**Hand-over note: tethered underwater observation vehicle**

I visited a small firm that builds inspection gear to order, each unit for one named customer. They want ten vehicles a year. A pilot on the ship flies it on a tether to look at wrecks, pipelines and hulls, and sometimes to bring a small object back.

What they need:

- Work at 400 m in seawater, IP68, on dives of up to four hours.
- 2 knots ahead, with control sideways, up and down, and in heading.
- A colour picture whose aim can be turned at least 40° to each side and 70° up and down, with lighting. They also want a sonar picture all round, heading, depth, and a way for the ship to find the vehicle acoustically.
- Take hold of an object of 2 kg, weighed in water, 400 mm ahead of the bow.
- Room for the end customer's own instruments, up to 5 kg weighed in water, without changing the way it floats.
- If the supply fails, it should rise by itself.

What it must fit:

- The ship's tether gives 300 V DC and 3,600 W at the vehicle, with an earth core and three signal pairs. It ends in a flange connector and a mesh grip with a shackle.
- The transport locker takes 800 mm length, 700 mm width and 800 mm height, with the lifting gear taken off.
- The davit is good for 120 kg, and its hook hangs 1,250 mm above deck with the vehicle standing under it.

It gets knocked against the ship's side and set down hard on deck. The crew mends it on board with hand tools, and a damaged unit must come off without scrapping its neighbours.

This is a premium tool. Price matters less than getting it back, but the firm has no money for tooling that ten a year can't repay. Processes and suppliers are open.

**Design reasoning**

## What 400 m, 12 A and one davit ask for

- Pressure: 1,025 × 9.81 × 400 = 4.0 MPa on every dry housing.
- Supply: 3,600 W / 300 V = 12 A for everything.
- Drag at 2 knots (1.03 m/s) on a front of 0.6 × 0.59 m, with a coefficient of 1: about 190 N, without the tether's own drag.
- Set-down: I take three times the weight for units hung in the frame.

| Choice | Taken | Rejected, and why |
|---|---|---|
| Body | open tube cage, float on top | A closed hull hides every unit from the crew and leaves no rails for customers' instruments |
| Thrusters | four: two ahead, one sideways, one vertical | Five of the same size need 5 × 2.35 + 1 = 12.8 A |
| Thruster inside | oil, kept just above sea pressure | A dry motor puts 4.0 MPa across a seal turning at 3,450 rpm |
| Camera aim | gimbal inside a fixed dome | An outside pan and tilt unit needs two moving seals at 4.0 MPa |
| Electronics | one pod across the bow | Two pods double the caps and their seals |

## Heavy below, light above

The cage is stainless 316 tube, 25 × 2 mm but for the two 20 mm guards, TIG welded. The frame weighs about 22 kg, or 19 kg in water. That costs 19 / 0.765 = 25 litres of float, but it takes knocks, can be rewelded, and puts weight low.

The float is about 70 litres of rigid foam at 0.26 kg a litre, sealed and painted. It lifts 70 × (1.025 − 0.26) = 54 kg. The estimate is a vehicle 8 N light, with buoyancy 138 mm above the centre of mass. Lead plates and blocks (6.2 kg, 5.6 kg in water) trim it and come off for customers' instruments.

## Four thrusters on 12 amps

Each motor gives 1.6 N m at 3,450 rpm, 578 W at the shaft. The two surge thrusters stand 360 mm apart and also steer. The port propeller is left-handed, so that their torques cancel.

A spring-loaded plunger on a rolling diaphragm holds the oil 0.08 to 0.16 bar above the sea. The spring's 32 N on 2,460 mm² is 0.13 bar at the drawn position. The 6002 bearing takes thrust both ways; the rear 6000 floats.

## Keeping 4 MPa out of pod and camera

- Pod tube: 160 mm outside, 6 mm wall. 4.0 × 80 / 6 = 53 MPa. It would buckle at about 9 MPa even if endlessly long.
- Pod caps: 20 mm plate, about 80 MPa on an 80 mm support radius, roughly double beside the ports. 6061-T6 yields near 275 MPa.
- Dome: 7 mm acrylic at 61 mm radius. 4.0 × 61 / (2 × 7) = 17 MPa; acrylic takes about 100 in compression.

The power modules lie on a 6 mm tray. Two tapered wedges, jammed between its edges and the pod's wall, carry the heat to the sea.

## Aiming, reaching, gripping

| Axis | Needs | Has |
|---|---|---|
| Tilt, ±80° | 0.1 kg at 30 mm: 0.03 N m | 0.3 N m |
| Pan, ±45° | mostly bearing and gear friction | 0.3 N m through 1:1 gears |
| Arm slew, 0 to 120° | drag across 2 knots: 9 N × 0.24 m = 2.2 N m | 6 N m, self-locking, clutch at 15 N m |
| Grip | 2 kg: 20 N | 600 N on the rod; 300 × 11 / 45 = 73 N a jaw, 45 mm from its pivot |

The arm turns about an upright post, so on a level vehicle its load doesn't work against the slew motor. The load's 19.6 N × 0.487 m = 9.6 N m goes into two bushes about 117 mm apart, 82 N each. At 11° of pitch (4° of trim and 7° from the load) the motor feels 9.6 × sin 11° = 1.8 N m of it, 4.0 N m with the drag. At 400 m the sea also pushes the post up against its upper bush with π × 8.1² × 4.0 = 820 N. With a friction of 0.15 at 9 mm radius that adds 1.1 N m, which leaves 0.9 N m for the seal and the bushes' side load. Folded, the arm lies across the bow inside the vehicle's length.

## Hanging from a low hook

Four 16 mm rods pass through the float to lugs on the cage, so the foam never carries the lift. Bonded sleeves spread the sling's sideways pull. The aft legs are the flattest: atan(368 / 385) = 43.7° from the eye nuts' axes, under their 45° limit. If one diagonal pair carries all, a leg pulls 53 / cos 44° = 74 kg against a rated 170 kg, drop weight included.

## Making ten a year

No piece needs a mould or die of its own.

| Pieces | Material | Process, and what it asks |
|---|---|---|
| Side loops, rails, guards, skid uprights | 316 tube | bent, or sawn and coped; drilled to flood and vent |
| Lugs, cheeks, pads, bars, grilles | 316 plate | laser-cut; flat outlines |
| Straps, struts, reflector | 316 sheet | laser-cut and bent |
| Shafts, rods, post, arm root | 316 bar | turned; bearing seats ground |
| Slew block, gripper nose, jaws | 316 | milled or turned |
| Motor, pod and camera housings | 6061-T6 | turned, hard anodised; seal bores reached from the ends |
| Tray, gimbal chassis | 5052-H32 | laser-cut and bent |
| Pan frame, cradle, wedges | 6061-T6 | milled |
| Saddles, nozzles, compensator covers, slew can | acetal | milled or turned; the saddles keep the housings off the steel plates |
| Propellers | PA12 | sintered; only the bore is reamed |
| Float | foam | routed from a bonded block, underside first |
| Rod sleeves | phenolic laminate | turned |
| Dome | acrylic | turned, polished |
| Pan gears | brass C360 | hobbed |
| Boards | FR4 | etched, placed |

Motors, gearmotors, grip actuator, sonar, responder, compass, lamps, camera module, connectors, bearings, seals and bridle are bought.

## One lead per device

Most devices plug into the pod's two end caps, which face the open sides of the cage. The compass branches off the camera's lead, and the transducer plugs into its responder. Two-, four- and six-pin connectors keep a 24 V plug off a 300 V port. The bundled leads are tied to the frame, clear of the nozzles.

A 15 A fuse feeds the thrusters, a 5 A fuse each of them and a 2 A fuse the 24 V converter. A short ahead of the 5 A fuses can still black out everything, as the tether gives only 12 A: the 15 A fuse must become an electronic breaker set between 10.4 A, where the four controllers' limits add up, and 11 A. Two stays take the tether's pull to the frame.

## Building and opening it

Weld the cage. Build thrusters, camera, pod and arm on the bench, then clamp or bolt them in. Lay the leads, lower the float over the rods, fit the eye nuts and trim in seawater.

The gimbal's pivots take their bearings first; each pair is then pressed home with both rings pushed alike, so no force crosses the balls.

Each nozzle goes on with its inlet grille before the propeller, and the outlet grille comes last. Four screws free that grille when line has to be cut off a propeller. A thruster comes out with its clamp. The pod needs the float lifted off first; jacking screws then push its caps off.

## Check against the note

| Target | Verdict |
|---|---|
| 400 m, IP68 | housing stresses hold; to be tested. The foam crushes near 6 MPa, only 1.5 times the pressure; its creep over repeated dives must be shown before release |
| Four-hour dives | to be tested: motor and pod temperatures, oil loss |
| 2 knots, control on all axes | to be tested with the grilles on; estimated 2 × 112 N through them, 2 × 140 N without, against 190 N plus tether drag. That leaves 34 N for the tether, and thrust falls with speed. Both have still to be worked out at 2 knots, with the buyer's tether size; a shortfall needs freer grilles or a smaller front |
| Aim 40° and 70° | met as travel: 45° and 80°. The folded arm crosses the view about 53° down, the bow tube about 61° up. At 70° much of the picture is blocked: about 11° stays clear between bow tube and pod, 12° between arm and lower cross tube. Those pieces must move apart, or the buyer be asked if that view will do |
| Sonar, heading, depth, acoustic fix, lights | all fitted, and met: the transducer's hoop ends 68 mm above the float and the sonar's head starts at 70 mm. A taller hoop would shade a narrow sector of the all-round picture |
| 2 kg, 400 mm ahead | reach met: 457 mm at the jaws' tips. Grip, and slewing with the load at 400 m, to be tested; the grip is weakest at the tips |
| 5 kg of instruments | met in weight: 5.6 kg of lead comes off, but place them near the lead they replace. The pod has no spare port for them; whether they need power or data is a question for the buyer, and a yes means adding one |
| Rises by itself | met empty near the surface, if the tether weighs nothing in water (to be asked); to be tested at 400 m, where 1% of squeeze in the foam costs 7 of the 8 N; missed with more than 0.8 kg in the jaws. An extra 4.5 kg lead block, pinned while on deck and latched by 24 V from a branch of the sonar's lead, must drop when the supply fails: 8 + 40 − 19.6 = 28 N up, enough for 3% of squeeze. With 5.4 litres of foam at the stern it adds about 6 kg and 40 mm of length. Its latch has still to be worked out: it must hold through knocks and short dips of the supply, yet let go at 400 m with silt in it |
| 300 V, 3,600 W | met: 10.4 A, 3,120 W at full rating. The socket has the earth and three pairs, and a 13 mm eye takes the grip's shackle; flange and shackle sizes are still to come from the buyer |
| 800 × 700 × 800 mm | met: 720 × 600 × 722 mm, and 760 mm long with the drop weight's foam |
| 120 kg; hook at 1,250 mm | met: about 100 kg, or 106 kg with the drop weight and its foam, which leaves 14 kg for the catch and for instruments heavier in air than the lead; link top at 1,099 mm |
| Knocks, hard set-down | knocks to be tested, set-down not met yet; three times the weight, 2,943 N, on an edge at mid-skid would bend the tube alone: 2,943 × 0.65 / 8 = 239 N m on 770 mm³ is 310 MPa, and 316 yields near 205. An upright from there to the deck rail shares the blow, about 155 MPa in each tube. A quarter of the span from the stern it fails: (9/64 − 1/32) × 2,943 × 0.65 = 209 N m, 272 MPa. The skid needs more uprights or a thicker tube |
| Mended on board | met for bolted units; the float must come off for the pod |
| No costly tooling | met in the choice of processes; price not costed |

Trade-offs, some still open:

- Open nozzles would draw in rope and fingers, so each has a 3 mm steel grille at both ends. The gaps are 10.5 mm, against a finger of 12 mm; thin line can still get in, so a line cutter for the hub has to be worked out. The slack bridle reaches the vertical nozzle, so it must be lashed clear of it for the dive, with cord that breaks when the davit lifts.
- The grilles close 12% of the inlet and 16% of the outlet. I reckon that they lose 0.4 of the jet's head, which at the same power leaves 1.4^(−2/3) = 0.8 of the thrust: 112 N of 140 N.
- A 2 kg load ahead adds about 7° bow down: 16.5 N m against 135 N m × sin θ.
- The converter's hole pattern must be checked against its data sheet before boards are ordered.

The drop weight with its latch and foam, the electronic breaker, the stronger skid and the line cutter aren't in the model below yet. I hold the model's release until they are, and until the camera's view at 70° is settled.

design.py (build123d, millimetres) builds the pieces and their assembly, and ends with product, the parts list, where each made piece names the folder of its shop programs. Its other words: bodies: what moves as one, the first standing still; joins: how the copies of a body hold; joints: a tree, each at 0 in the pose drawn; holds_by: the pair that keeps a setting, or hand, or load; stops: copies that meet at the end of a range; loops: pins that close a linkage; couples: gears, screws, belts and cables; springs: their two ends; order: each copy with the way it comes from, and how far; show: about six seconds of the product at work; along: threaded on before the wire is fixed; bends: pressed aside as the other moves; yearly: how many are made in a year; spec: the ratings, loads, sizes and flows of such a product; drives: what moves each axis; tools: tool points with their payload; balances: it walks, flies, swims or balances; harnesses: wires and cables with their ends, holds and runs, cut to length. Part 1 of 4:

FILE: design.py
"""Tethered observation ROV: float, tube cage, four thrusters, electronics pod, pan and tilt camera, folding arm."""
import math

from build123d import *


# ---------------------------------------------------------------- sizes: the bow points to -y, port is +x
X, Y, Z = Vector(1, 0, 0), Vector(0, 1, 0), Vector(0, 0, 1)
SIDES = (-1, 1)  # starboard, port
PORT, TETHER_PORT = 11.11, 19.05  # connector ports: 7/16-20 UNF, 3/4-16 UNF
PITCH = {2: 0.4, 3: 0.5, 4: 0.7, 5: 0.8, 6: 1, 8: 1.25, 10: 1.5, PORT: 25.4 / 20, TETHER_PORT: 25.4 / 16}
CLEAR = {2: 2.4, 3: 3.4, 4: 4.5, 5: 5.5, 6: 6.6, 10: 11}
LEAD_IN = 0.5
SLIP = 0.03  # off the radius of every spigot and journal
SEAT_FIT = 0.01  # m5 and M6: interference of a ball bearing on its shaft and in a tight bore; G6: its play in a sliding bore
STATOR_FIT, ROTOR_FIT, PIN_FIT = 0.1, 0.02, 0.02  # interference on the diameter
SOFT_FIT = 0.12  # interference of a polymer bush, and of the rubber cup of a seal
GROOVE = {2: (1.6, 2.7), 2.5: (2, 3.3), 3.5: (2.8, 4.7)}  # O-ring cord: depth from the sealed face, width
MOUTH, RAMP = 0.7, 2  # a sealing bore is so much wider in radius at its mouth, and where screw holes cross it; the O-ring is squeezed on the ramp behind

# Frame
TUBE, TUBE_WALL, COPE_EAR = 25, 2, 9
DRAIN, DRAIN_AT, SHORT_DRAIN_AT = 4, 100, 24  # every tube floods from below and vents above
SIDE_X, END_Y, TOP_Z, DECK_Z = 276, 338, 340, 70
BOW_BEND, STERN_BEND = 135, 45
BOW_COPE_ANGLE, BOW_COPE_Y = 42, -312.6
CHIN_Y, MID_Y, AFT_Y, HEEL_Y = -283, 65, 160, 305  # cross tubes
KEEL_X = 40
GUARD, GUARD_X = 20, 88
GUARD_LEAN = math.atan2(END_Y + CHIN_Y, TOP_Z - DECK_Z)
GUARD_SPAN = (TOP_Z - DECK_Z) / math.cos(GUARD_LEAN)
THIN, PLATE, LUG_T = 4, 6, 8
FRAME_TOP = TOP_Z + TUBE / 2
ROD_X, ROD_FORE_Y, ROD_AFT_Y = 225, -315, 290
LUG_LAND, ROD_D, ROD_UNDER, ROD_OVER, ROD_RELIEF, ROD_RELIEF_R, TOMMY_HOLE = 16, 16, 19, 17, 3, 3.9, 5
SPREADER, SPREADER_T, CUSHION_T, CUSHION_SEAT = 28, 6, 2, 1.6
GUARD_TAB, GUARD_TAB_Z = 30, 303
RAIL_TIES = (-173, 84, 159)

# Float
FLOAT_L, FLOAT_W, FLOAT_H = 720, 600, 230
FLOAT_Z = FRAME_TOP + LUG_T
FLOAT_TOP = FLOAT_Z + FLOAT_H
BROW_H, BROW_RUN, STERN_CHAMFER, FLOAT_CORNER, FLOAT_EDGE = 105, 120, 22, 12, 10
NOTCH_W, NOTCH_END, NOTCH_CHAMFER, NOTCH_CORNER = 174, 90, 45, 12
TUNNEL_W, TUNNEL_H = 180, 85
ROD_HOLE, EYE_SEAT_H = 17, 154
SLEEVE_D, SLEEVE_BORE, FORE_SLEEVE_L, AFT_SLEEVE_L, RESIN = 30, 16.2, 64, 115, 0.2
SONAR_HOLE = 84
INSERT_D, INSERT_L = 10, 16
NOTCH_BOLT_Y, NOTCH_BOLT_H = -150, 168
BROW_HOLE, BROW_HOLE_L, BROW_HOLE_X, BROW_HOLE_AT = 6, 16, (-236, -174), (20, 140)

# Clamps: an acetal saddle and a stainless strap
STRAP_T, STRAP_DROP, STRAP_EAR, STRAP_BOLT, STRAP_GAP = 1.5, 18, 19, 11, 1.5
STRAP_SEAT = STRAP_T + STRAP_GAP
CLAMP_W, CLAMP_PITCH, CLAMP_BASE, PAD_L, WINDOW = 50, 30, 10, 90, 50
BAND_W = 25

# Thruster: along z from the rear end of its tube
# It holds 0.15 l of oil, pumped in at the valve, nose up, until it runs from the bleed port, and with that plugged until the stem stands out as drawn.
MOTOR_R, MOTOR_BORE_R, MOTOR_L = 45, 40, 120
SPIGOT_L, SPIGOT_SCREW, SPIGOT_MOUTH, SPIGOT_RING, SPIGOT_TAP = 16, 5.5, 8.5, 12.6, 9
CAP_L, CHAMBER_R, CHAMBER_TOP, WIRE_WAY, WIRE_WAY_R = 30, 30, -2, 10, 23
PORT_Z, PORT_FACE, PORT_SPOT, FILL_SPOT = -15, 43, 24, 14
COVER_L, COVER_RIM, COVER_ROUND, COVER_SCREW_R, COVER_NOTCH = 30, 8, 22, 39, 8
COVER_ROOM, SPRING_ROOM, SPRING_ROOM_R, FLOOD_HOLE, FLOOD_HOLE_R = 21, 26, 13, 3, 19
DIAPHRAGM_R, DIAPHRAGM_T, DIAPHRAGM_RIM, DIAPHRAGM_SEAT, DIAPHRAGM_FOLD = 34, 0.8, 1.5, 1.2, 10
PLUNGER_AT, PLUNGER_R, PLUNGER_T, SKIRT_L, SPRING_PILOT_R, STEM_R, PLUNGER_L = 2, 26, 3, 13, 10, 4, 42
OIL_RESERVE, OIL_ROOM = 9, COVER_ROOM - PLUNGER_AT - SKIRT_L  # the plunger's travel inward (22 ml) and outward (15 ml)
STEM_CLIP, STEM_CLIP_AT = (7, 14, 0.9), COVER_L + OIL_RESERVE - PLUNGER_AT  # DIN 6799
SPRING_D, SPRING_WIRE, SPRING_FREE, SPRING_COILS = 24, 1.6, 45, 4  # 0.08 to 0.16 bar over the sea
SPRING_L = SPRING_ROOM - PLUNGER_AT - PLUNGER_T
ROTOR_R, ROTOR_L, AIR_GAP, CORE_L, WINDING_L, WINDING_R = 20, 70, 0.5, 68, 80, (22, 36)
REAR_BEARING, MAIN_BEARING, GIMBAL_BEARING = (10, 15.1, 26, 8), (15, 20.4, 32, 9), (4, 5.6, 9, 4)
REAR_Z, WAVE_SPRING = SPIGOT_L - REAR_BEARING[3], (20.5, 25.5, 2)  # the rear bearing floats on a wave spring
MAIN_Z, RETAINER, RETAINER_SCREW_R = 109, (27, 60, 2), 25  # the main bearing takes the thrust both ways
CIRCLIP_Z, CIRCLIP = MAIN_Z + MAIN_BEARING[3], (14.3, 19, 1)  # DIN 471
SHAFT_CORE_R, SHAFT_R, HUB_BORE_R, SHAFT_END = 9, 6, 5, 241
SEAL_R, SEAL_ROOM_R, SEAL_Z, SEAL_FACE_Z, SEAL_END_Z, SEAL_WASHER = 12, 14, 126, 144, 150, (12.1, 18, 1.2)
SEAL_SHOULDER_Z = SEAL_Z - SEAL_WASHER[2]  # sets the seal's working length
BLEED_Z, BLEED_FACE, BLEED_ANGLE, FLUSH, FLUSH_Z, WET_BUSH = 139, 29, 45, 5, 160, (12.15, 18, 12)
BEARING_RELIEF, NOSE_END = 3, 190
NOSE_CONE = [(MOTOR_R, 123), (36, 134), (25, 156), (17, NOSE_END)]
HUB_Z, HUB_L, HUB_R, HUB_TIP_R = 194, 34, 17, 12
DRIVE_PIN, DRIVE_PIN_L, DRIVE_PIN_Z, THRUST_Z = 3, 20, 198, 192
PROP_R, PROP_PITCH, PROP_Z, BLADES = 48, 100, 212, 4
BLADE_ROWS = [(9, 20, 5), (22, 31, 4.5), (36, 40, 3.5), (50, 46, 2.5)]  # radius, chord, thickness
NOZZLE_Z, NOZZLE_END, NOZZLE_BORE_R, NOZZLE_R, NOZZLE_RING_R, NOZZLE_RING_H, NOZZLE_SCREW_Z = 192, 254, 49.5, 54.5, 59.5, 12, 199
GRILLE_T, GRILLE_R, GRILLE_BORE_R, GRILLE_BAR, GRILLE_GAP, GRILLE_SPOKES, GRILLE_SCREW_R = 3, 58.5, 51.5, 1.5, 10.5, 6, 55
STRUT_W, STRUT_T, STRUT_END, STRUT_FOOT = 12, 2, 7, 12
CLAMP_AT = 40
STAND = MOTOR_R + CLAMP_BASE
HEAVE_CLAMP_Z, SURGE_X, SURGE_Z, SURGE_CLAMP_Y, SWAY_Y = 305, 180, 190, 135, -40
SWAY_Z = DECK_Z + TUBE / 2 + PLATE + STAND
HEAVE_TUBE_Y = -(STAND + PLATE + TUBE / 2)
CROSS_TUBES = [(y, TOP_Z) for y in (HEAVE_TUBE_Y, AFT_Y)] + [(y, DECK_Z) for y in (CHIN_Y, MID_Y, HEEL_Y)]
INNER_X = SURGE_X - STAND - PLATE / 2

# Pod: across the vehicle, for 400 m of seawater like all housings
POD = Vector(0, -212, 355)
POD_R, POD_BORE_R, POD_WAIST_R, POD_LAND, POD_L = 85, 75, 74, 24, 370
POD_BODY_R, POD_FLANGE, POD_TAPER = 80, 28, 12  # between its flanges the wall is 6 mm: 53 MPa at depth
POD_TETHER, JACK, JACKS = (52, 14), 5, 3  # screws in the jacking threads push a cap off
POD_CAP_T, POD_SPIGOT, POD_HOLLOW_R, POD_RINGS, POD_SCREW_R, POD_SCREWS = 20, 22, 66, (7, 16), 80, 6
POD_PORTS = {"A": (-54, 16), "B": (-18, 16), "C": (18, 16), "D": (54, 16), "T": (0, 46), "F": (-36, -28), "G": (36, -28)}  # y, z
POD_VENT, POD_ANODES = (0, -59), ((-36, 50), (36, 50))
POD_BASE, POD_SADDLE_CUT, POD_BOLT_Y, POD_BOLT_DROP = 17, 33, 55, 83
TRAY_T, TRAY_W, TRAY_END_W, TRAY_L, TRAY_TONGUE, TRAY_FOOT, TRAY_BEND = 6, 142, 134, 256, 46, 52, 9
WEDGE_H, WEDGE_DRAW, WEDGE_HEAD, WEDGE_HEAD_Y, WEDGE_SCREW_Y, WEDGE_JACK_Y = 16, 10, 10, 47, 52, 61
WEDGE_THREAD, WEDGE_WINDOW = 10, (12, 6)  # a wedge's screw runs out into a window of the tray, so that it never bottoms
TRAY_SCREWS = ((-12, -40), (12, -40))
TRAY_EARTHS, CAP_EARTHS, TIE_HOLE = ((-138, 12), (-156, 12), (119, -40)), ((-54, -8), (54, -8), (-24, 36)), (TRAY_L / 2 - 6, 14)
BOARD_T, BOARD_LIFT, BOARD_HOLE, BOARD_CORNER, STANDOFF_D = 1.6, 8, 3.2, 2, 4.2
DRIVE_BOARD, CONTROL_BOARD, SUPPLY_BOARD, CAMERA_BOARD = (250, 130), (220, 80), (220, 50), (66, 58)
CONTROL_Y, SUPPLY_Y = -27, 42
INVERTER, INVERTER_X, INVERTERS = (44, 22), (-84, -28, 28, 84), ("heave", "starboard", "port", "sway")
INVERTER_T, INVERTER_SCREWS, DRIVER_WAY = 5.4, 39.3, 6.5
INVERTER_LEGS = [(1.1, [(20.75 - x, 11.77) for x in (0, 2.35, 5.95, 8.3, 10.65, 14.25, 16.6, 20.2, 22.55, 24.9, 28.5, 30.85, 34.45, 36.8, 39.15, 41.5)]),  # SDIP-25L
                 (1.5, [(20.75 - x, -13.46) for x in (0.25, 4.95, 9.65, 14.35, 20.85, 27.35, 32.05, 36.75, 41.45)])]
CONVERTER, CONVERTER_X = (48, 23), 45
CONVERTER_PINS = [*[(-23.19, y, d) for y, d in ((8, 2), (1.38, 1.5), (-1.38, 1.5), (-4.13, 1.5), (-8, 2))],  # DCM4623: +IN, TR, EN, FT, -IN, with their holes
                  *[(23.19, y, 2) for y in (8.25, 2.75, -2.75, -8.25)]]  # +OUT, -OUT, +OUT, -OUT
ANODE_D, ANODE_T, EARTH_WASHER = 26, 8, (4.3, 8, 0.8)
DRIVE_HOLES = [(x, y) for x in (-120, 0, 120) for y in (-60, 60)]
INVERTER_HOLES = [(x + s * INVERTER_SCREWS / 2, 0) for x in INVERTER_X for s in SIDES]
CONTROL_HOLES = [(x, y) for x in (-92, 10, 92) for y in (-35, 35)]
SUPPLY_HOLES = [(x, y) for x in (-92, 10, 92) for y in (-20, 20)]
CAMERA_HOLES = [(x, y) for x in (-15, 15) for y in (-24, 24)]

# Camera: about the dome's centre
EYE = Vector(0, -255, 190)
DOME_R, DOME_IN_R, DOME_FLANGE_R, DOME_FLANGE_T = 61, 54, 68, 6
RING_R, RING_LIP, RING_SCREW_R, RING_SCREWS = 77.5, 6, 73, 8
CAMERA_R, CAMERA_BORE_R, CAMERA_L, CAMERA_FLANGE_END, DOME_SEAT_END, DOME_SEAL_R = 65, 56, 95, 22, 14, 64.25
CAMERA_CAP_T, CAMERA_SPIGOT, CAMERA_RING_AT, CAMERA_SCREW_R, CAMERA_SCREWS, CAMERA_PORT_X = 8, 12, 6.5, 60.5, 6, 44
CAMERA_SADDLE_Y, CAMERA_BOLT_RISE = -190, (43, 60)
CHASSIS_T, CHASSIS_W, CHASSIS_IN, CHASSIS_TIP, CHASSIS_SCREW_X, CAMERA_LIFT = 3, 44, 40, 9, 10, 7
CHASSIS_BACK = CAMERA_L - CAMERA_SPIGOT
PAN_FRAME, PAN_WINDOW, PAN_DEPTH, PAN_CORNER = (53, 77), (40, 66), 20, 4.2
CRADLE_W, CRADLE_H, CRADLE_FRONT, CRADLE_BACK, CRADLE_T, CRADLE_CHEEK = 39, 46, -16, 7, 4, 5
MODULE_W, MODULE_L, MODULE_SCREW, LENS_R, LENS_HOLE, LENS_END = 27.8, 26, 11, 10, 21, -30
GEARMOTOR_R, GEARMOTOR_L, GEARMOTOR_EARS, GEARMOTOR_EAR_T, GEARMOTOR_SHAFT = 12.5, 22, 35, 2, 12
PIVOT_R, PIVOT_L, PIVOT_HEAD_R, PIVOT_HEAD_T, PIVOT_PRESS, SHAFT_FLAT, SHAFT_WAY = 2, 9.5, 2.75, 1.5, 3.98, 1.5, 6
PIVOT_FIT_R, GIMBAL_SEAT = PIVOT_R + 0.004, GIMBAL_BEARING[2] - SEAT_FIT  # m5, M6
GEAR_MODULE, GEAR_TEETH, GEAR_BACKLASH, GEAR_T, GEAR_HUB_R, GEAR_L, GEAR_GAP, GEAR_SCREW_AT = 1, 46, 0.1, 3, 6, 8.5, 0.5, 5.8
GEAR_CENTRES = GEAR_MODULE * GEAR_TEETH
WEIGHT_L, WEIGHT_SCREWS = 14, 17

# Arm: stations are measured from the post
BLOCK_W, BLOCK_X, BLOCK_Z = 56, (-26, 32), (-36, 28)
ARM_PLATE_Y = CHIN_Y - TUBE / 2 - PLATE
POST = Vector(226, ARM_PLATE_Y - BLOCK_W / 2, 0)
SLEW_Z, ARM_Z = 226, 92
GEARHEAD_R, GEARHEAD_X, SLEW_MOTOR_R, SLEW_MOTOR_L, SLEEVE_R, WORM_WHEEL_R, WORM_WHEEL_T = 22, (-12, 20), 13.5, 38, 7.5, 10.5, 10
BLOCK_BOLTS = ((-18, -29), (18, -29), (26, 16))  # x, z
CAN_R, CAN_L, CAN_BORE_R, CAN_END, CAN_SCREW_AT, CAN_MOUTH_R, CAN_MOUTH, CAN_RING_AT = 26, 53, 13.9, 13, 3.5, 24, 7, 10.5
POST_R, JOURNAL_R, POST_FOOT_Z, POST_SEAL_Z, POST_NECK_Z, POST_TOP_Z, POST_END_R, POST_FLAT, POST_FLOAT = 10, 8, 54, 199, 203, 234, 5.5, 4.5, 0.5
BUSH_R, BUSH_FLANGE_R, BUSH_L, BUSH_FLANGE_T, POST_LUG_R, POST_SEAL_R = 9, 12, 6, 1, 16, 8.1
ARM_R, ARM_WALL, ROOT_END, ROOT_SPIGOT, ROOT_BORE_R, ROOT_BORE_AT, ROOT_PIN = 14, 2, 98, 8, 6, 80, 5
GLAND_AT, GLAND_LEAN, GLAND_SEAT, GLAND_SPOT, GLAND_THREAD, GLAND_L = 86, 35, 12.5, 13, 6, 34
ARM_END, ARM_SEAT_R, NOSE_SPIGOT, NOSE_RING_AT, NOSE_SCREW_AT = 370, 12.25, 26, 349, 364
ARM_MOUTH_R, ARM_MOUTH_AT, ROD_LAND_R, ROD_WAY_R, ROD_WAY_AT, ROD_BUSH, RINSE, RINSE_AT = 12.75, 361, 4.1, 4.5, 361, (8, 10, 10), 4, 380
NECK_R, NECK_END, FORK_R, FORK_AT, FORK_END, FORK_FLATS, FORK_SLOT, FORK_FLOOR = 11, 386, 19, 394, 422, 28, 16.4, 398
JAW_AT, JAW_PIVOT, JAW_L, JAW_H, JAW_T, JAW_LAP, JAW_TAIL, JAW_HEEL, JAW_BOSS, JAW_PIN = 412, 11, 75, 17.5, 16, 7.9, 3.8, 12, 6.5, 4
GRIP_STROKE, PUSH_R, PUSH_AT, PUSH_THREAD, PIN_WAY = 8, 4, 340, 8, 4.5
GRIP_PIN_AT = JAW_AT - GRIP_STROKE / 2
ACTUATOR_R, ACTUATOR_L, ACTUATOR_THREAD, ACTUATOR_NOSE, ACTUATOR_PILOT = 11, 110, 14, 11, 2
BAND_AT, BAND_L, BAND_BORE, BAND_D = (291, 348), 18, 27, 32
STAY, STAY_Z = 8, 187

# Lamps, sonar, responder, compass, trim, tether, bridle
SPOT, SPOT_BOSS = Vector(-183, -305, 260), 26
FLOOD, FLOOD_BACK, FLOOD_SCREW_AT, FLOOD_SCREW_PITCH = Vector(-SIDE_X + TUBE / 2 + PLATE, -318, 172), 20, 60, 10
REFLECTOR_AT, REFLECTOR_L, REFLECTOR_H, REFLECTOR_BACK, REFLECTOR_DEPTH = 51, 101, 74, 34, 28
STICK, STICK_FOOT = Vector(247, ARM_PLATE_Y - 15, 283), 15
SONAR_Y, SONAR_R, SONAR_FOOT_Z, SONAR_SEAM_Z, SONAR_TOP_Z = AFT_Y + TUBE / 2 + PLATE + STAND, 39, 265, 660, 722
RESPONDER, RESPONDER_R, RESPONDER_L, RESPONDER_CLAMP_Y = Vector(232, 10, 256), 27.5, 205, 185
RESPONDER_BASE = TOP_Z - TUBE / 2 - PLATE - RESPONDER.Z - RESPONDER_R
TRANSDUCER = Vector(-222, -160, FLOAT_TOP)
TRANSDUCER_R, TRANSDUCER_H, TRANSDUCER_BODY_R, TRANSDUCER_SOCKET, TRANSDUCER_DEPTH = 34, 33, 36, 72.4, 70
PLUG_WAY, RESPONDER_PORT = 48, 13
COMPASS, COMPASS_R, COMPASS_H, COMPASS_SCREWS = Vector(-150, -254, 188), 20, 80, 20
HOOP_RING_R, HOOP_SCREW_R, HOOP_ROD, HOOP_R, HOOP_KNEE, HOOP_PEAK, HOOP_BEND = 54, 46, 6, 42, 42, 68, 16  # it ends below the sonar's head
HOOP_LEG_ANGLES, HOOP_SCREW_ANGLES = (0, 90, 180), (45, 135, 270)
TRIM_Y, TRIM_X, TRIM_BAR_W, TRIM = (135, 250), (172, 226), 25, (46, 170, 4)
TRIM_PITCH = TRIM_Y[1] - TRIM_Y[0]
TRIM_FITTED_X = TRIM_X[1]  # the inner stations are spare
STERN_BAR, STERN_STATIONS, STERN_WEIGHT = (500, 50), (-175, 0, 175), (48, 170, 30)
STERN = Vector(0, HEEL_Y + TUBE / 2 + PLATE, DECK_Z + 16)
TETHER, TETHER_HOLE, TETHER_SCREWS = Vector(0, END_Y - TUBE / 2, 290), 25, 44
TETHER_STAY, TETHER_STAY_X, TETHER_STAY_Z = 8, 25, 270
MASTER = Vector(0, -20, 1030)  # every leg pulls within 45 degrees of its DIN 582 eye nut's axis
MASTER_R, MASTER_L, MASTER_ROD, MASTER_NUT, MASTER_SPREAD = 34, 30, 10, 16, (22, 50)
EYE_NUT_R, EYE_NUT_ROD, EYE_NUT_RISE = 17.5, 9, 25
SHACKLE_L, SHACKLE_R, SHACKLE_ROD, SHACKLE_PIN, SHACKLE_EAR, SHACKLE_HALF = 66, 9, 6, 6, 13, 12.5
THIMBLE_R, THIMBLE_L, FERRULE_L, ROPE, BEDDED = 9, 28, 22, 4.5, 0.6


# ---------------------------------------------------------------- sketch and feature helpers
def at(origin, z_dir=Z, x_dir=None):
    return Plane(origin=origin, x_dir=x_dir, z_dir=z_dir).location


def polar(r, angle, z=0):
    return Vector(r * math.cos(math.radians(angle)), r * math.sin(math.radians(angle)), z)


def radial(r, z, angles=(0, 90, 180, 270)):
    """Places on a cylinder, their z pointing outward."""
    return [at(polar(r, a, z), polar(1, a), Z) for a in angles]


def circle_of(r, z, count, start=0, up=Z):
    return [at(polar(r, start + 360 * k / count, z), up, X) for k in range(count)]


def path(points, closed=False):
    """Straight lines through (u, v); a third number rounds that corner."""
    corners, stops, edges = [Vector(*p[:2]) for p in points], [], []
    for k, (p, c) in enumerate(zip(points, corners)):
        if len(p) < 3:
            stops.append((c, None, c))
            continue
        a, b = ((corners[i % len(corners)] - c).normalized() for i in (k - 1, k + 1))
        half = math.radians(a.get_angle(b)) / 2
        stops.append((c + a * p[2] / math.tan(half), c + (a + b).normalized() * p[2] * (1 / math.sin(half) - 1), c + b * p[2] / math.tan(half)))
    for k, (start, middle, end) in enumerate(stops):
        if middle is not None:
            edges.append(Edge.make_three_point_arc(start, middle, end))
        onward = stops[(k + 1) % len(stops)][0]
        if (closed or k + 1 < len(stops)) and (onward - end).length > 1e-6:
            edges.append(Edge.make_line(end, onward))
    return Wire(edges)


def outline(points, plane=Plane.XY):
    face = Face(path(points, closed=True))
    return plane * (face if face.normal_at().Z > 0 else -face)


def half_section(points):
    """The (radius, z) outline of a round piece."""
    return outline(points, Plane.XZ)


def ring_section(inner, outer, z0, z1):
    return half_section([(inner, z0), (outer, z0), (outer, z1), (inner, z1)])


def groove_section(bore_r, z, cord):
    depth, width = GROOVE[cord]
    return ring_section(bore_r - depth, bore_r + 1, z - width / 2, z + width / 2)


def strip(points, t, plane=Plane.XY):
    """The edge of a bent sheet, from its middle line."""
    corners = [Vector(*p[:2]) for p in points]
    normals = [Z.cross(b - a).normalized() for a, b in zip(corners, corners[1:])]
    faces = []
    for side in SIDES:
        row = []
        for p, c, m, n in zip(points, corners, [normals[0], *normals], [*normals, normals[-1]]):
            q = c + (m + n) * (side * t / 2 / (1 + m.dot(n)))
            row.append((q.X, q.Y, *(r - side * math.copysign(t / 2, m.cross(n).Z) for r in p[2:])))
        faces.append(row)
    return outline(faces[0] + faces[1][::-1], plane)


def rod_section(line, d, wall=None):
    with BuildSketch(Plane(line @ 0, z_dir=line % 0)) as section:
        Circle(d / 2)
        if wall:
            Circle(d / 2 - wall, mode=Mode.SUBTRACT)
    return section.sketch


class Bore(BasePartObject):
    """A flat-bottomed hole down from the work plane."""

    def __init__(self, d, depth):
        super().__init__(Solid.make_cylinder(d / 2, depth, Plane.XY.offset(-depth)), mode=Mode.SUBTRACT)


class Boss(BasePartObject):
    """A round boss on the work plane's z."""

    def __init__(self, d, z0, z1, mode=Mode.ADD):
        super().__init__(Solid.make_cylinder(d / 2, z1 - z0, Plane.XY.offset(z0)), mode=mode)


class Drilled(BasePartObject):
    """A blind hole that ends in the drill's point."""

    def __init__(self, d, depth):
        section = half_section([(0, 0), (d / 2, 0), (d / 2, -depth), (0, -depth - d / 2 / math.tan(math.radians(59)))])
        super().__init__(Solid.revolve(section, 360, Axis.Z), mode=Mode.SUBTRACT)


class Tapped(BasePartObject):
    """A blind thread; its tap drill runs two pitches deeper."""

    def __init__(self, d, depth):
        core, floor = round(d - PITCH[d], 1) / 2, depth + 2 * PITCH[d]
        section = half_section([(0, 0), (d / 2, 0), (d / 2, -depth), (core, -depth), (core, -floor), (0, -floor - core / math.tan(math.radians(59)))])
        super().__init__(Solid.revolve(section, 360, Axis.Z), mode=Mode.SUBTRACT)


class Hexagon(BasePartObject):
    def __init__(self, flats, z0, z1, mode=Mode.ADD):
        corners = [tuple(polar(flats / math.sqrt(3), 60 * k))[:2] for k in range(6)]
        super().__init__(Solid.extrude(outline(corners, Plane.XY.offset(z0)), Z * (z1 - z0)), mode=mode)


# ---------------------------------------------------------------- float
FLOAT_PROFILE = [(y, z, FLOAT_CORNER) for y, z in ((-FLOAT_L / 2, 0), (FLOAT_L / 2, 0), (FLOAT_L / 2, FLOAT_H - STERN_CHAMFER), (FLOAT_L / 2 - STERN_CHAMFER, FLOAT_H),
                                                   (BROW_RUN - FLOAT_L / 2, FLOAT_H), (-FLOAT_L / 2, BROW_H))]
NOTCH_SIDE = [(NOTCH_W / 2, -FLOAT_L), (NOTCH_W / 2, NOTCH_END - NOTCH_CHAMFER, NOTCH_CORNER), (NOTCH_W / 2 - NOTCH_CHAMFER, NOTCH_END, NOTCH_CORNER)]
BROW_SLOPE = Vector(0, BROW_RUN, FLOAT_H - BROW_H).normalized()
HOOP_INSERTS = [at(TRANSDUCER + polar(HOOP_SCREW_R, a, -FLOAT_Z)) for a in HOOP_SCREW_ANGLES]
NOTCH_INSERTS = [at((s * NOTCH_W / 2, NOTCH_BOLT_Y, NOTCH_BOLT_H), X * -s) for s in SIDES]


def make_float():
    with BuildPart() as piece:
        extrude(outline(FLOAT_PROFILE, Plane.YZ), FLOAT_W / 2, both=True)
        flanks = piece.faces().filter_by(Axis.X)
        fillet(flanks.edges(), FLOAT_EDGE)
        extrude(outline(NOTCH_SIDE + [(-p[0], *p[1:]) for p in NOTCH_SIDE[::-1]]), FLOAT_H, mode=Mode.SUBTRACT)
        with Locations((0, POD.Y, TUNNEL_H / 2)):
            Box(FLOAT_W, TUNNEL_W, TUNNEL_H, mode=Mode.SUBTRACT)
        with Locations((0, SONAR_Y, FLOAT_H)):
            Bore(SONAR_HOLE, FLOAT_H)
        with Locations((TRANSDUCER.X, TRANSDUCER.Y, FLOAT_H)):
            Bore(TRANSDUCER_SOCKET, TRANSDUCER_DEPTH)
            Bore(PLUG_WAY, FLOAT_H)
        for y, floor in ((ROD_FORE_Y, EYE_SEAT_H - FORE_SLEEVE_L), (ROD_AFT_Y, FLOAT_H - AFT_SLEEVE_L)):
            with Locations(*[(s * ROD_X, y, FLOAT_H) for s in SIDES]):
                Bore(ROD_HOLE, FLOAT_H)
                Bore(SLEEVE_D, FLOAT_H - floor)
        with Locations(*[at(Vector(x, -FLOAT_L / 2, BROW_H) + BROW_SLOPE * up, X.cross(BROW_SLOPE)) for x in BROW_HOLE_X for up in BROW_HOLE_AT]):
            Drilled(BROW_HOLE, BROW_HOLE_L)
        with Locations(*HOOP_INSERTS, *NOTCH_INSERTS):
            Drilled(INSERT_D + 0.2, INSERT_L)
    return piece.part


def make_insert():
    r = INSERT_D / 2
    with BuildPart() as piece:
        revolve(half_section([(3, 0), (r, 0), (r, LEAD_IN - INSERT_L), (r - LEAD_IN, -INSERT_L), (3, -INSERT_L)]))
        for k in (1, 2):  # keys for the resin
            revolve(ring_section(r - 0.6, r, -5 * k - 2, -5 * k), mode=Mode.SUBTRACT)
    return piece.part


def rod_sleeve(length):
    """Bonded into the float, which is the strut between the rods' heads: it spreads the sling's sideways pull."""
    r = (SLEEVE_D - RESIN) / 2
    with BuildPart() as piece:
        revolve(half_section([(SLEEVE_BORE / 2, 0), (r, 0), (r, 1 - length), (r - 1, -length), (SLEEVE_BORE / 2 + 1, -length), (SLEEVE_BORE / 2, 1 - length)]))
    return piece.part


def make_fore_sleeve():
    return rod_sleeve(FORE_SLEEVE_L)


def make_aft_sleeve():
    return rod_sleeve(AFT_SLEEVE_L)


def lifting_rod(through):
    """A pillar with M10 ends that takes the lift to the frame: the eye nut clamps the spreader on its shoulder."""
    top = through + CUSHION_SEAT
    foot, head = ([(ROD_D / 2, z), (ROD_RELIEF_R, z), (ROD_RELIEF_R, z + s * ROD_RELIEF), (5, z + s * ROD_RELIEF), (5, z + s * (length - 1)), (4, z + s * length), (0, z + s * length)]
                  for z, s, length in ((0, -1, ROD_UNDER), (top, 1, ROD_OVER)))
    with BuildPart() as piece:
        revolve(half_section(foot[::-1] + head))
        with Locations(*radial(ROD_D / 2, 2 * ROD_D, [0])):
            Bore(TOMMY_HOLE, ROD_D)
    return piece.part


def make_fore_rod():
    return lifting_rod(EYE_SEAT_H)


def make_aft_rod():
    return lifting_rod(FLOAT_H)


def make_spreader():
    with BuildPart() as piece:
        Boss(SPREADER, 0, SPREADER_T)
        Hole(CLEAR[10] / 2)
    return piece.part


HOOP_LINE = [(-HOOP_R, 0), (-HOOP_R, HOOP_KNEE, 2 * HOOP_BEND), (0, HOOP_PEAK, HOOP_BEND), (HOOP_R, HOOP_KNEE, 2 * HOOP_BEND), (HOOP_R, 0)]
HOOP_CROWN = path(HOOP_LINE) @ 0.5
HOOP_LEG_END = HOOP_CROWN + (Vector(HOOP_R, HOOP_KNEE) - HOOP_CROWN).normalized() * (HOOP_ROD / 2 + 0.2)
HOOP_LEG_LINE = [(HOOP_R, 0), (HOOP_R, HOOP_KNEE, 2 * HOOP_BEND), (HOOP_LEG_END.X, HOOP_LEG_END.Y)]


def bent_rod(points, d, wall=None):
    line = path(points)
    with BuildPart() as piece:
        sweep(rod_section(line, d, wall), line)
    return piece.part


def make_hoop():
    return bent_rod(HOOP_LINE, HOOP_ROD)


def make_hoop_leg():
    return bent_rod(HOOP_LEG_LINE, HOOP_ROD)


def make_hoop_ring():
    with BuildPart() as piece:
        Boss(2 * HOOP_RING_R, 0, THIN)
        Hole(TRANSDUCER_R + 0.4)
        with Locations(*[polar(HOOP_R, a) for a in HOOP_LEG_ANGLES]):
            Hole(HOOP_ROD / 2 + 0.1)
        with Locations(*[polar(HOOP_SCREW_R, a) for a in HOOP_SCREW_ANGLES]):
            Hole(CLEAR[6] / 2)
    return piece.part


# ---------------------------------------------------------------- frame
LOOP_LINE = [(-END_Y, FRAME_TOP), (-END_Y, TUBE / 2, BOW_BEND), (END_Y, TUBE / 2, STERN_BEND), (END_Y, FRAME_TOP)]
TOP_SPAN, DECK_SPAN, CROSS_SPAN, KEEL_SPAN, INNER_SPAN = 2 * END_Y, END_Y - BOW_COPE_Y, 2 * SIDE_X, MID_Y - CHIN_Y, HEEL_Y - MID_Y


def make_side_loop():
    with BuildPart() as piece:
        add(bent_rod(LOOP_LINE, TUBE, TUBE_WALL))
        with Locations(*[(s * END_Y, TOP_Z - SHORT_DRAIN_AT, TUBE / 2) for s in SIDES]):
            Bore(DRAIN, TUBE)
        with Locations(at((0, 0, 0), -Y)):
            Bore(DRAIN, TUBE / 2)
    return piece.part


def coped_tube(span, d=TUBE, slant=0, mitred=False, drain_at=DRAIN_AT, upright=Z):
    """Along x between two frame tubes whose centres are span apart; the far one leans by slant. The drains go through both walls."""
    with BuildPart() as piece:
        with BuildSketch(Plane.YZ.offset(COPE_EAR)):
            Circle(d / 2)
            Circle(d / 2 - TUBE_WALL, mode=Mode.SUBTRACT)
        extrude(amount=span - 2 * COPE_EAR)
        with Locations(Location(), Location((span, 0, 0), (0, -slant, 0))):
            Cylinder(TUBE / 2, 3 * TUBE, mode=Mode.SUBTRACT)
        if mitred:  # two tubes share the inside of a corner
            for x, way in ((0, 1), (span, -1)):
                extrude(outline([(x, 0), (x + way * d, d), (x, d)]), d, both=True, mode=Mode.SUBTRACT)
        with Locations(*[at(X * x + upright * d / 2, upright) for x in (drain_at, span - drain_at)]):
            Bore(DRAIN, d)
    return piece.part


def make_top_rail():
    return coped_tube(TOP_SPAN, mitred=True)


def make_end_tube():
    return coped_tube(CROSS_SPAN, mitred=True)


def make_deck_rail():
    return coped_tube(DECK_SPAN, slant=BOW_COPE_ANGLE)


def make_skid_upright():
    """Shares a blow at mid-skid with the deck rail."""
    return coped_tube(DECK_Z - TUBE / 2, drain_at=SHORT_DRAIN_AT, upright=Y)


def make_cross_tube():
    return coped_tube(CROSS_SPAN, upright=Y)


def make_keel_rail():
    return coped_tube(KEEL_SPAN, drain_at=SHORT_DRAIN_AT, upright=Y)


def make_inner_rail():
    return coped_tube(INNER_SPAN, drain_at=SHORT_DRAIN_AT, upright=Y)


def make_guard():
    return coped_tube(GUARD_SPAN, GUARD, drain_at=SHORT_DRAIN_AT)


def plate(points, t, *holes):
    """A flat piece; each entry of holes is a diameter and its places."""
    with BuildPart() as piece:
        extrude(outline(points), t)
        for d, places in holes:
            with Locations(*[(u, v, t) for u, v in places]):
                Bore(d, t)
    return piece.part


def oblong(u0, v0, u1, v1, r=3):
    return [(u0, v0, r), (u1, v0, r), (u1, v1, r), (u0, v1, r)]


def lug(rod_y):
    """Caps a corner of the cage; a lifting rod screws into the nut welded under it."""
    return plate(oblong(-LUG_LAND, -LUG_LAND, SIDE_X + TUBE / 2 - ROD_X, END_Y + TUBE / 2 - abs(rod_y), TUBE / 2), LUG_T, (CLEAR[10], [(0, 0)]))


def make_fore_lug():
    return lug(ROD_FORE_Y)


def make_aft_lug():
    return lug(ROD_AFT_Y)


CLAMP_BOLTS = [(s * (MOTOR_R + STRAP_BOLT), k * CLAMP_PITCH / 2) for s in SIDES for k in SIDES]
RESPONDER_BOLTS = [(s * 18, 0) for s in SIDES]
NOTCHED_Z = TOP_Z - 5  # where a plate that is notched round a top tube ends


def make_clamp_pad():
    return plate(oblong(-MOTOR_R - STRAP_EAR - 3, -PAD_L / 2, MOTOR_R + STRAP_EAR + 3, PAD_L / 2), PLATE, (CLEAR[6], CLAMP_BOLTS), (WINDOW, [(0, 0)]))


def make_surge_plate():
    edge = oblong(SURGE_CLAMP_Y - CLAMP_W / 2 - 10, DECK_Z + TUBE / 2, AFT_Y + TUBE, NOTCHED_Z)
    return plate(edge, PLATE, (TUBE, [(AFT_Y, TOP_Z)]), (CLEAR[6], [(SURGE_CLAMP_Y + v, SURGE_Z + u) for u, v in CLAMP_BOLTS]), (WINDOW, [(SURGE_CLAMP_Y + 7, SURGE_Z)]))


def behind_guard(z):
    return (CHIN_Y - (z - DECK_Z) * math.tan(GUARD_LEAN) + GUARD / 2 / math.cos(GUARD_LEAN), z)


POD_BOLTS = [(POD.Y + s * POD_BOLT_Y, POD.Z - POD_BOLT_DROP) for s in SIDES]
CAMERA_BOLTS = [(CAMERA_SADDLE_Y, EYE.Z + rise) for rise in CAMERA_BOLT_RISE]


def make_cheek():
    edge = [behind_guard(320), behind_guard(170), (-260, 170, 10), (-165, 215, 10), (HEAVE_TUBE_Y + 8, 290, 10), (HEAVE_TUBE_Y + 8, NOTCHED_Z), (POD.Y, NOTCHED_Z), (POD.Y, 320)]
    return plate(edge, THIN, (2 * POD_R + 10, [(POD.Y, POD.Z)]), (TUBE, [(HEAVE_TUBE_Y, TOP_Z)]), (CLEAR[6], POD_BOLTS + CAMERA_BOLTS))


def make_responder_pad():
    w = RESPONDER_R + STRAP_EAR
    return plate(oblong(-w, AFT_Y - RESPONDER_CLAMP_Y - 10, w, 15), PLATE, (CLEAR[6], RESPONDER_BOLTS))


def make_trim_bar():
    return plate(oblong(INNER_X + TUBE / 2, -TRIM_BAR_W / 2, SIDE_X - TUBE / 2, TRIM_BAR_W / 2, 1), PLATE, (6, [(x, 0) for x in TRIM_X]))


def make_stern_bar():
    w, h = (size / 2 for size in STERN_BAR)
    return plate(oblong(-w, -h, w, h), PLATE, (6, [(x + s * TRIM_PITCH / 2, 0) for x in STERN_STATIONS for s in SIDES]))


def make_arm_plate():
    x0, x1 = (POST.X + x for x in BLOCK_X)
    z0, z1 = (SLEW_Z + z for z in BLOCK_Z)
    foot, top = DECK_Z - 10, TOP_Z - TUBE / 2
    edge = [(POST.X - 20, foot, 3), (POST.X + 20, foot, 3), (POST.X + 20, z0 - 20, 5), (x1 + 3, z0, 5), (x1 + 3, 295, 5), (SIDE_X + 8, top - 10, 3), (SIDE_X + 8, top),
            (STICK.X - 12, top, 3), (STICK.X - 12, z1, 5), (x0 - 1, z1, 3), (x0 - 1, z0 - 12, 5), (POST.X - 20, z0 - 20, 5)]
    return plate(edge, PLATE, (CLEAR[5], [(POST.X + x, SLEW_Z + z) for x, z in BLOCK_BOLTS]), (CLEAR[6], [(STICK.X, STICK.Z)]))


def make_post_lug():
    r = POST_LUG_R
    return plate([(-r, -r, r), (r, -r, r), (r, BLOCK_W / 2), (-r, BLOCK_W / 2)], PLATE, (2 * BUSH_R, [(0, 0)]))


STAY_L = POST.X - GUARD_X - THIN / 2


def make_stay():
    with BuildPart() as piece:
        Boss(STAY, 0, STAY_L)
    return piece.part


def make_spot_tab():
    edge = [(-END_Y - 6, NOTCHED_Z), (-END_Y - 6, 312, 5), (SPOT.Y - 8, SPOT.Z - 12, 8), (SPOT.Y + 16, SPOT.Z - 12, 8), (-END_Y + 20, NOTCHED_Z, 2)]
    return plate(edge, PLATE, (TUBE, [(-END_Y, TOP_Z)]), (CLEAR[6], [(SPOT.Y, SPOT.Z)]))


def make_flood_tab():
    return plate(oblong(-END_Y - 6, FLOOD.Z - 20, FLOOD.Y + 20, FLOOD.Z + 20, 6), PLATE, (CLEAR[6], [(FLOOD.Y, FLOOD.Z)]))


def make_guard_tab():
    half = GUARD_TAB / 2
    return plate([(-half, -half), (half, -half, 3), (half, half, 3), (-half, half)], PLATE, (6, [(4, 0)]))


def make_compass_tab():
    root = -COMPASS.X - GUARD_X - THIN / 2
    return plate([(-COMPASS_R, -12, 6), (root, -12), (root, 12), (-COMPASS_R, 12, 6)], THIN, (CLEAR[4], [(s * COMPASS_SCREWS / 2, 0) for s in SIDES]))


def make_tether_plate():
    """A stern post from the end tube to the stern bar. It carries the tether's socket, and below it the eye for the shackle of its mesh grip."""
    top, foot = TOP_Z + 8 - TETHER.Z, STERN.Z + STERN_BAR[1] / 2 - TETHER.Z
    side = [(10, foot), (10, -66, 20), (36, -20, 10), (36, top, 3)]
    edge = side + [(-p[0], *p[1:]) for p in side[::-1]]
    return plate(edge, LUG_T, (TETHER_HOLE, [(0, 0)]), (13, [(0, -39)]), (5, [(0, s * TETHER_SCREWS / 2) for s in SIDES]))


TETHER_STAY_RUN = Vector(INNER_X - TETHER_STAY_X, AFT_Y + TUBE + LUG_T - TETHER.Y)
TETHER_STAY_MITRE = TETHER_STAY_RUN.get_angle(-Y)


def make_tether_stay():
    """Takes the tether's pull forward to a surge plate."""
    with BuildPart() as piece:
        Boss(TETHER_STAY, -TETHER_STAY, TETHER_STAY_RUN.length + TETHER_STAY)
        for z, keep in ((0, Keep.TOP), (TETHER_STAY_RUN.length, Keep.BOTTOM)):
            split(bisect_by=Plane(Pos(Z=z) * Rot(Y=TETHER_STAY_MITRE)), keep=keep)
    return piece.part


# ---------------------------------------------------------------- clamps: the held cylinder lies along z, the saddle on its -y side
def saddle_blank(r, base, width, half, cut=0):
    top, foot = -STRAP_DROP, -r - base
    heel = [(half - cut, foot), (half, foot + cut)] if cut else [(half, foot)]
    with BuildPart() as piece:
        extrude(outline([*heel, (half, top), (-half, top), *[(-u, v) for u, v in heel[::-1]]]), width / 2, both=True)
        Cylinder(r, width, mode=Mode.SUBTRACT)
    return piece.part


def strap_bolts(r, rows=(0,), lift=0):
    return [at((s * (r + STRAP_BOLT), lift - STRAP_DROP, z), Y, X) for s in SIDES for z in rows]


def foot_bolts(bolts, below):
    return [at((x, -below, z), -Y, X) for x, z in bolts]


CLAMP_ROWS = (-CLAMP_PITCH / 2, CLAMP_PITCH / 2)


def make_thruster_saddle():
    with BuildPart() as piece:
        add(saddle_blank(MOTOR_R, CLAMP_BASE, CLAMP_W, MOTOR_R + STRAP_EAR))
        with Locations(*strap_bolts(MOTOR_R, CLAMP_ROWS)):
            Bore(6, STAND)
    return piece.part


def make_responder_saddle():
    with BuildPart() as piece:
        add(saddle_blank(RESPONDER_R, RESPONDER_BASE, BAND_W, RESPONDER_R + STRAP_EAR))
        with Locations(*strap_bolts(RESPONDER_R), *foot_bolts(RESPONDER_BOLTS, RESPONDER_R + RESPONDER_BASE)):
            Tapped(6, 16.5)
    return piece.part


def make_pod_saddle():
    with BuildPart() as piece:
        add(saddle_blank(POD_BODY_R, POD_BASE, BAND_W, POD_BODY_R + STRAP_EAR, POD_SADDLE_CUT))
        with Locations(*strap_bolts(POD_BODY_R)):
            Tapped(6, 17)
        with Locations(*[(s * POD_BOLT_Y, -POD_BOLT_DROP, BAND_W / 2) for s in SIDES]):
            Bore(6, BAND_W)
    return piece.part


def make_camera_saddle():
    half = GUARD_X - THIN / 2
    with BuildPart() as piece:
        add(saddle_blank(CAMERA_R, CLAMP_BASE, BAND_W, half))
        with Locations(*strap_bolts(CAMERA_R), *[at((s * half, -rise, 0), X * s) for s in SIDES for rise in CAMERA_BOLT_RISE]):
            Tapped(6, 16.5)
    return piece.part


def strap_line(r):
    mid, foot = r + STRAP_T / 2, STRAP_T / 2 + STRAP_GAP - STRAP_DROP
    return [(-r - STRAP_EAR, foot), (-mid, foot, 1.5 * STRAP_T), (-mid, mid, mid), (mid, mid, mid), (mid, foot, 1.5 * STRAP_T), (r + STRAP_EAR, foot)]


def strap(r, width=BAND_W, rows=(0,)):
    with BuildPart() as piece:
        extrude(strip(strap_line(r), STRAP_T), width / 2, both=True)
        with Locations(*strap_bolts(r, rows, STRAP_SEAT)):
            Bore(CLEAR[6], STRAP_T)
    return piece.part


def make_thruster_strap():
    return strap(MOTOR_R, CLAMP_W, CLAMP_ROWS)


def make_responder_strap():
    return strap(RESPONDER_R)


def make_pod_strap():
    return strap(POD_BODY_R)


def make_camera_strap():
    return strap(CAMERA_R)


# ---------------------------------------------------------------- thruster
def sleeve_section(outer, z0, z1, bore):
    """A tube with like ends; bore: radius and depth of each corner, from the mouth inward."""
    return half_section([(outer, z0), (outer, z1), *[(r, z1 - depth) for r, depth in bore], *[(r, z0 + depth) for r, depth in bore[::-1]]])


MOTOR_MOUTH_R = MOTOR_BORE_R + MOUTH

SPIGOT_EDGE = [(MOTOR_R, 0), *[(r - SLIP, depth) for r, depth in ((MOTOR_MOUTH_R, 0), (MOTOR_MOUTH_R, SPIGOT_MOUTH), (MOTOR_BORE_R, SPIGOT_MOUTH + MOUTH),
                                                                  (MOTOR_BORE_R, SPIGOT_L - LEAD_IN), (MOTOR_BORE_R - LEAD_IN, SPIGOT_L))]]


def make_motor_tube():
    with BuildPart() as piece:
        revolve(sleeve_section(MOTOR_R, 0, MOTOR_L, [(MOTOR_MOUTH_R, 0), (MOTOR_MOUTH_R, SPIGOT_MOUTH), (MOTOR_BORE_R, SPIGOT_MOUTH + RAMP)]))
        with Locations(*radial(MOTOR_R, SPIGOT_SCREW), *radial(MOTOR_R, MOTOR_L - SPIGOT_SCREW)):
            Bore(CLEAR[4], 8)
    return piece.part


MOTOR_PORT, MOTOR_FILL = radial(PORT_FACE, PORT_Z, (0, 90))
MOTOR_BLEED, MOTOR_FLUSH = (radial(BLEED_FACE, z, [BLEED_ANGLE])[0] for z in (BLEED_Z, FLUSH_Z))


def make_motor_cap():
    seat, seat_z = (REAR_BEARING[2] + SEAT_FIT) / 2, REAR_Z - WAVE_SPRING[2]
    with BuildPart() as piece:
        revolve(half_section([(0, CHAMBER_TOP), (CHAMBER_R, CHAMBER_TOP), (CHAMBER_R, LEAD_IN - CAP_L), (CHAMBER_R + LEAD_IN, -CAP_L), (MOTOR_R, -CAP_L), *SPIGOT_EDGE,
                              (seat + LEAD_IN, SPIGOT_L), (seat, SPIGOT_L - LEAD_IN), (seat, seat_z),
                              (seat - BEARING_RELIEF, seat_z), (seat - BEARING_RELIEF, seat_z - BEARING_RELIEF), (0, seat_z - BEARING_RELIEF)]))
        revolve(groove_section(MOTOR_BORE_R, SPIGOT_RING, 2.5), mode=Mode.SUBTRACT)
        with Locations(*radial(MOTOR_MOUTH_R, SPIGOT_SCREW)):
            Tapped(4, SPIGOT_TAP)
        with Locations(*circle_of(COVER_SCREW_R, -CAP_L, 4, 45, -Z)):
            Tapped(4, 10)
        with Locations((-WIRE_WAY_R, 0, SPIGOT_L)):
            Bore(WIRE_WAY, SPIGOT_L - CHAMBER_TOP)
        for seat_at, spot, thread in ((MOTOR_PORT, PORT_SPOT, PORT), (MOTOR_FILL, FILL_SPOT, 6)):
            with Locations(seat_at):
                Boss(spot, 0, MOTOR_R - PORT_FACE, Mode.SUBTRACT)
                Bore(thread, PORT_FACE - CHAMBER_R + 2)
    return piece.part


def make_motor_nose():
    seat, wet, recess, wet_z = (MAIN_BEARING[2] + SEAT_FIT) / 2, WET_BUSH[1] / 2, RETAINER[1] / 2 + 0.5, NOSE_END - WET_BUSH[2]
    with BuildPart() as piece:
        revolve(half_section([*[(r, MOTOR_L - depth) for r, depth in SPIGOT_EDGE[::-1]], *NOSE_CONE, (wet + LEAD_IN, NOSE_END), (wet, NOSE_END - LEAD_IN), (wet, wet_z), (SHAFT_R + 2, wet_z),
                              (SHAFT_R + 2, SEAL_END_Z), (SEAL_R, SEAL_END_Z), (SEAL_R, SEAL_FACE_Z), (SEAL_R + MOUTH, SEAL_FACE_Z - 1.5), (SEAL_ROOM_R, SEAL_FACE_Z - 1.5),
                              (SEAL_ROOM_R, CIRCLIP_Z), (seat, CIRCLIP_Z), (seat, MAIN_Z + LEAD_IN), (seat + LEAD_IN, MAIN_Z), (recess, MAIN_Z), (recess, MOTOR_L - SPIGOT_L)]))
        revolve(groove_section(MOTOR_BORE_R, MOTOR_L - SPIGOT_RING, 2.5), mode=Mode.SUBTRACT)
        with Locations(*radial(MOTOR_MOUTH_R, MOTOR_L - SPIGOT_SCREW), *circle_of(RETAINER_SCREW_R, MAIN_Z, 3, 15, -Z)):
            Tapped(4, SPIGOT_TAP)
        with Locations(MOTOR_BLEED):
            Boss(FILL_SPOT, 0, MOTOR_R - BLEED_FACE, Mode.SUBTRACT)
            Bore(6, BLEED_FACE)
        with Locations(MOTOR_FLUSH):  # water reaches the bush and rinses the seal
            Bore(FLUSH, BLEED_FACE)
    return piece.part


def make_bearing_retainer():
    bore, outside, t = RETAINER
    with BuildPart() as piece:
        Boss(outside, 0, t)
        Hole(bore / 2)
        with PolarLocations(RETAINER_SCREW_R, 3, 15):
            Hole(CLEAR[4] / 2)
    return piece.part


SHAFT_THREAD_Z = HUB_Z + HUB_L - 2


def make_motor_shaft():
    tail, seat = (REAR_BEARING[0] + SEAT_FIT) / 2, (MAIN_BEARING[0] + SEAT_FIT) / 2
    with BuildPart() as piece:
        revolve(half_section([(0, REAR_Z), (tail - LEAD_IN, REAR_Z), (tail, REAR_Z + LEAD_IN), (tail, SPIGOT_L), (SHAFT_CORE_R - 2, SPIGOT_L),
                              (SHAFT_CORE_R - 2, SPIGOT_L + BEARING_RELIEF), (SHAFT_CORE_R - LEAD_IN, SPIGOT_L + BEARING_RELIEF), (SHAFT_CORE_R, SPIGOT_L + BEARING_RELIEF + LEAD_IN),
                              (SHAFT_CORE_R, MAIN_Z), (seat, MAIN_Z), (seat, SEAL_SHOULDER_Z - 0.3), (seat - 0.3, SEAL_SHOULDER_Z),
                              (SHAFT_R, SEAL_SHOULDER_Z), (SHAFT_R, THRUST_Z - 1), (SHAFT_R - 0.2, THRUST_Z), (HUB_BORE_R - SLIP, THRUST_Z),
                              (HUB_BORE_R - SLIP, SHAFT_THREAD_Z - LEAD_IN), (HUB_BORE_R - SLIP - LEAD_IN, SHAFT_THREAD_Z), (4, SHAFT_THREAD_Z), (4, SHAFT_END - 0.8), (3.2, SHAFT_END), (0, SHAFT_END)]))
        revolve(ring_section(CIRCLIP[0] / 2, seat, CIRCLIP_Z, CIRCLIP_Z + CIRCLIP[2] + 0.1), mode=Mode.SUBTRACT)
        revolve(ring_section(3.1, 4, SHAFT_THREAD_Z, SHAFT_THREAD_Z + 2.5), mode=Mode.SUBTRACT)  # thread relief
        with Locations(*radial(HUB_BORE_R, DRIVE_PIN_Z, [0])):
            Bore(DRIVE_PIN - PIN_FIT, 2 * HUB_BORE_R)
    return piece.part


def make_compensator_cover():
    with BuildPart() as piece:
        revolve(half_section([(MOTOR_R, 0), (MOTOR_R, COVER_L, COVER_ROUND), (STEM_R + 0.2, COVER_L), (STEM_R + 0.2, SPRING_ROOM), (SPRING_ROOM_R, SPRING_ROOM), (SPRING_ROOM_R, COVER_ROOM),
                              (CHAMBER_R, COVER_ROOM), (CHAMBER_R, DIAPHRAGM_SEAT), (DIAPHRAGM_R + 0.8, DIAPHRAGM_SEAT), (DIAPHRAGM_R + 0.8, 0)]))
        with Locations(*circle_of(COVER_SCREW_R, COVER_L, 4, 45)):
            Bore(CLEAR[4], COVER_L)
        with BuildSketch(Plane.XY.offset(COVER_RIM)):
            with PolarLocations(MOTOR_R, 4, 45):
                SlotCenterToCenter(2 * (MOTOR_R - COVER_SCREW_R), COVER_NOTCH)
        extrude(amount=COVER_L, mode=Mode.SUBTRACT)
        with Locations(*circle_of(FLOOD_HOLE_R, COVER_L, 2)):
            Bore(FLOOD_HOLE, COVER_L - COVER_ROOM)
    return piece.part


def plunger_blank():
    with BuildPart() as piece:
        revolve(half_section([(0, 0), (PLUNGER_R, 0, 2), (PLUNGER_R, SKIRT_L - LEAD_IN), (PLUNGER_R - LEAD_IN, SKIRT_L), (STEM_R, SKIRT_L), (STEM_R, PLUNGER_L - LEAD_IN),
                              (STEM_R - LEAD_IN, PLUNGER_L), (0, PLUNGER_L)]))
        revolve(ring_section(STEM_CLIP[0] / 2, STEM_R, STEM_CLIP_AT, STEM_CLIP_AT + 1), mode=Mode.SUBTRACT)
    return piece.part


def make_plunger():
    """The diaphragm rolls on its skirt; its stem stays in the cover over the whole stroke and shows the oil's level."""
    with BuildPart() as piece:
        add(plunger_blank())
        revolve(ring_section(SPRING_PILOT_R, PLUNGER_R - PLUNGER_T, PLUNGER_T, SKIRT_L), mode=Mode.SUBTRACT)
    return piece.part


def make_compensator_spring():
    with BuildPart() as piece:
        revolve(ring_section(SPRING_D / 2 - SPRING_WIRE, SPRING_D / 2, 0, SPRING_L))
    return piece.part


def propeller(hand):
    with BuildPart() as blade:
        for r, chord, thickness in BLADE_ROWS:
            with BuildSketch(Plane.YZ.offset(r)):
                with Locations((0, PROP_Z - HUB_Z)):
                    Ellipse(chord / 2, thickness / 2, rotation=hand * math.degrees(math.atan2(PROP_PITCH, math.tau * r)))
        loft()
        Boss(2 * PROP_R, 0, HUB_L, Mode.INTERSECT)
    with BuildPart() as piece:
        revolve(half_section([(0, 0), (HUB_R, 0), (HUB_TIP_R, HUB_L), (0, HUB_L)]))
        with PolarLocations(0, BLADES, 45):
            add(blade.part)
        Hole(HUB_BORE_R)
        Box(DRIVE_PIN_L + 1, DRIVE_PIN + 0.3, 2 * (DRIVE_PIN_Z - HUB_Z) + DRIVE_PIN + 1, mode=Mode.SUBTRACT)
    return piece.part


def make_propeller():
    return propeller(1)


def make_left_propeller():
    return propeller(-1)


def make_nozzle():
    shelf, rim = NOZZLE_Z + NOZZLE_RING_H, NOZZLE_END - NOZZLE_RING_H
    with BuildPart() as piece:
        revolve(half_section([(NOZZLE_BORE_R, NOZZLE_Z, 4), (NOZZLE_RING_R, NOZZLE_Z, 2), (NOZZLE_RING_R, shelf), (NOZZLE_R, shelf + 3), (NOZZLE_R, rim - 3), (NOZZLE_RING_R, rim),
                              (NOZZLE_RING_R, NOZZLE_END, 2), (NOZZLE_BORE_R, NOZZLE_END, 2)]))
        with Locations(*circle_of(GRILLE_SCREW_R, NOZZLE_Z, 4, 45, -Z), *circle_of(GRILLE_SCREW_R, NOZZLE_END, 4, 45)):
            Tapped(3, 9)
        with Locations(*radial(NOZZLE_RING_R, NOZZLE_SCREW_Z)):
            Bore(4, NOZZLE_RING_R - NOZZLE_BORE_R + 1)
    return piece.part
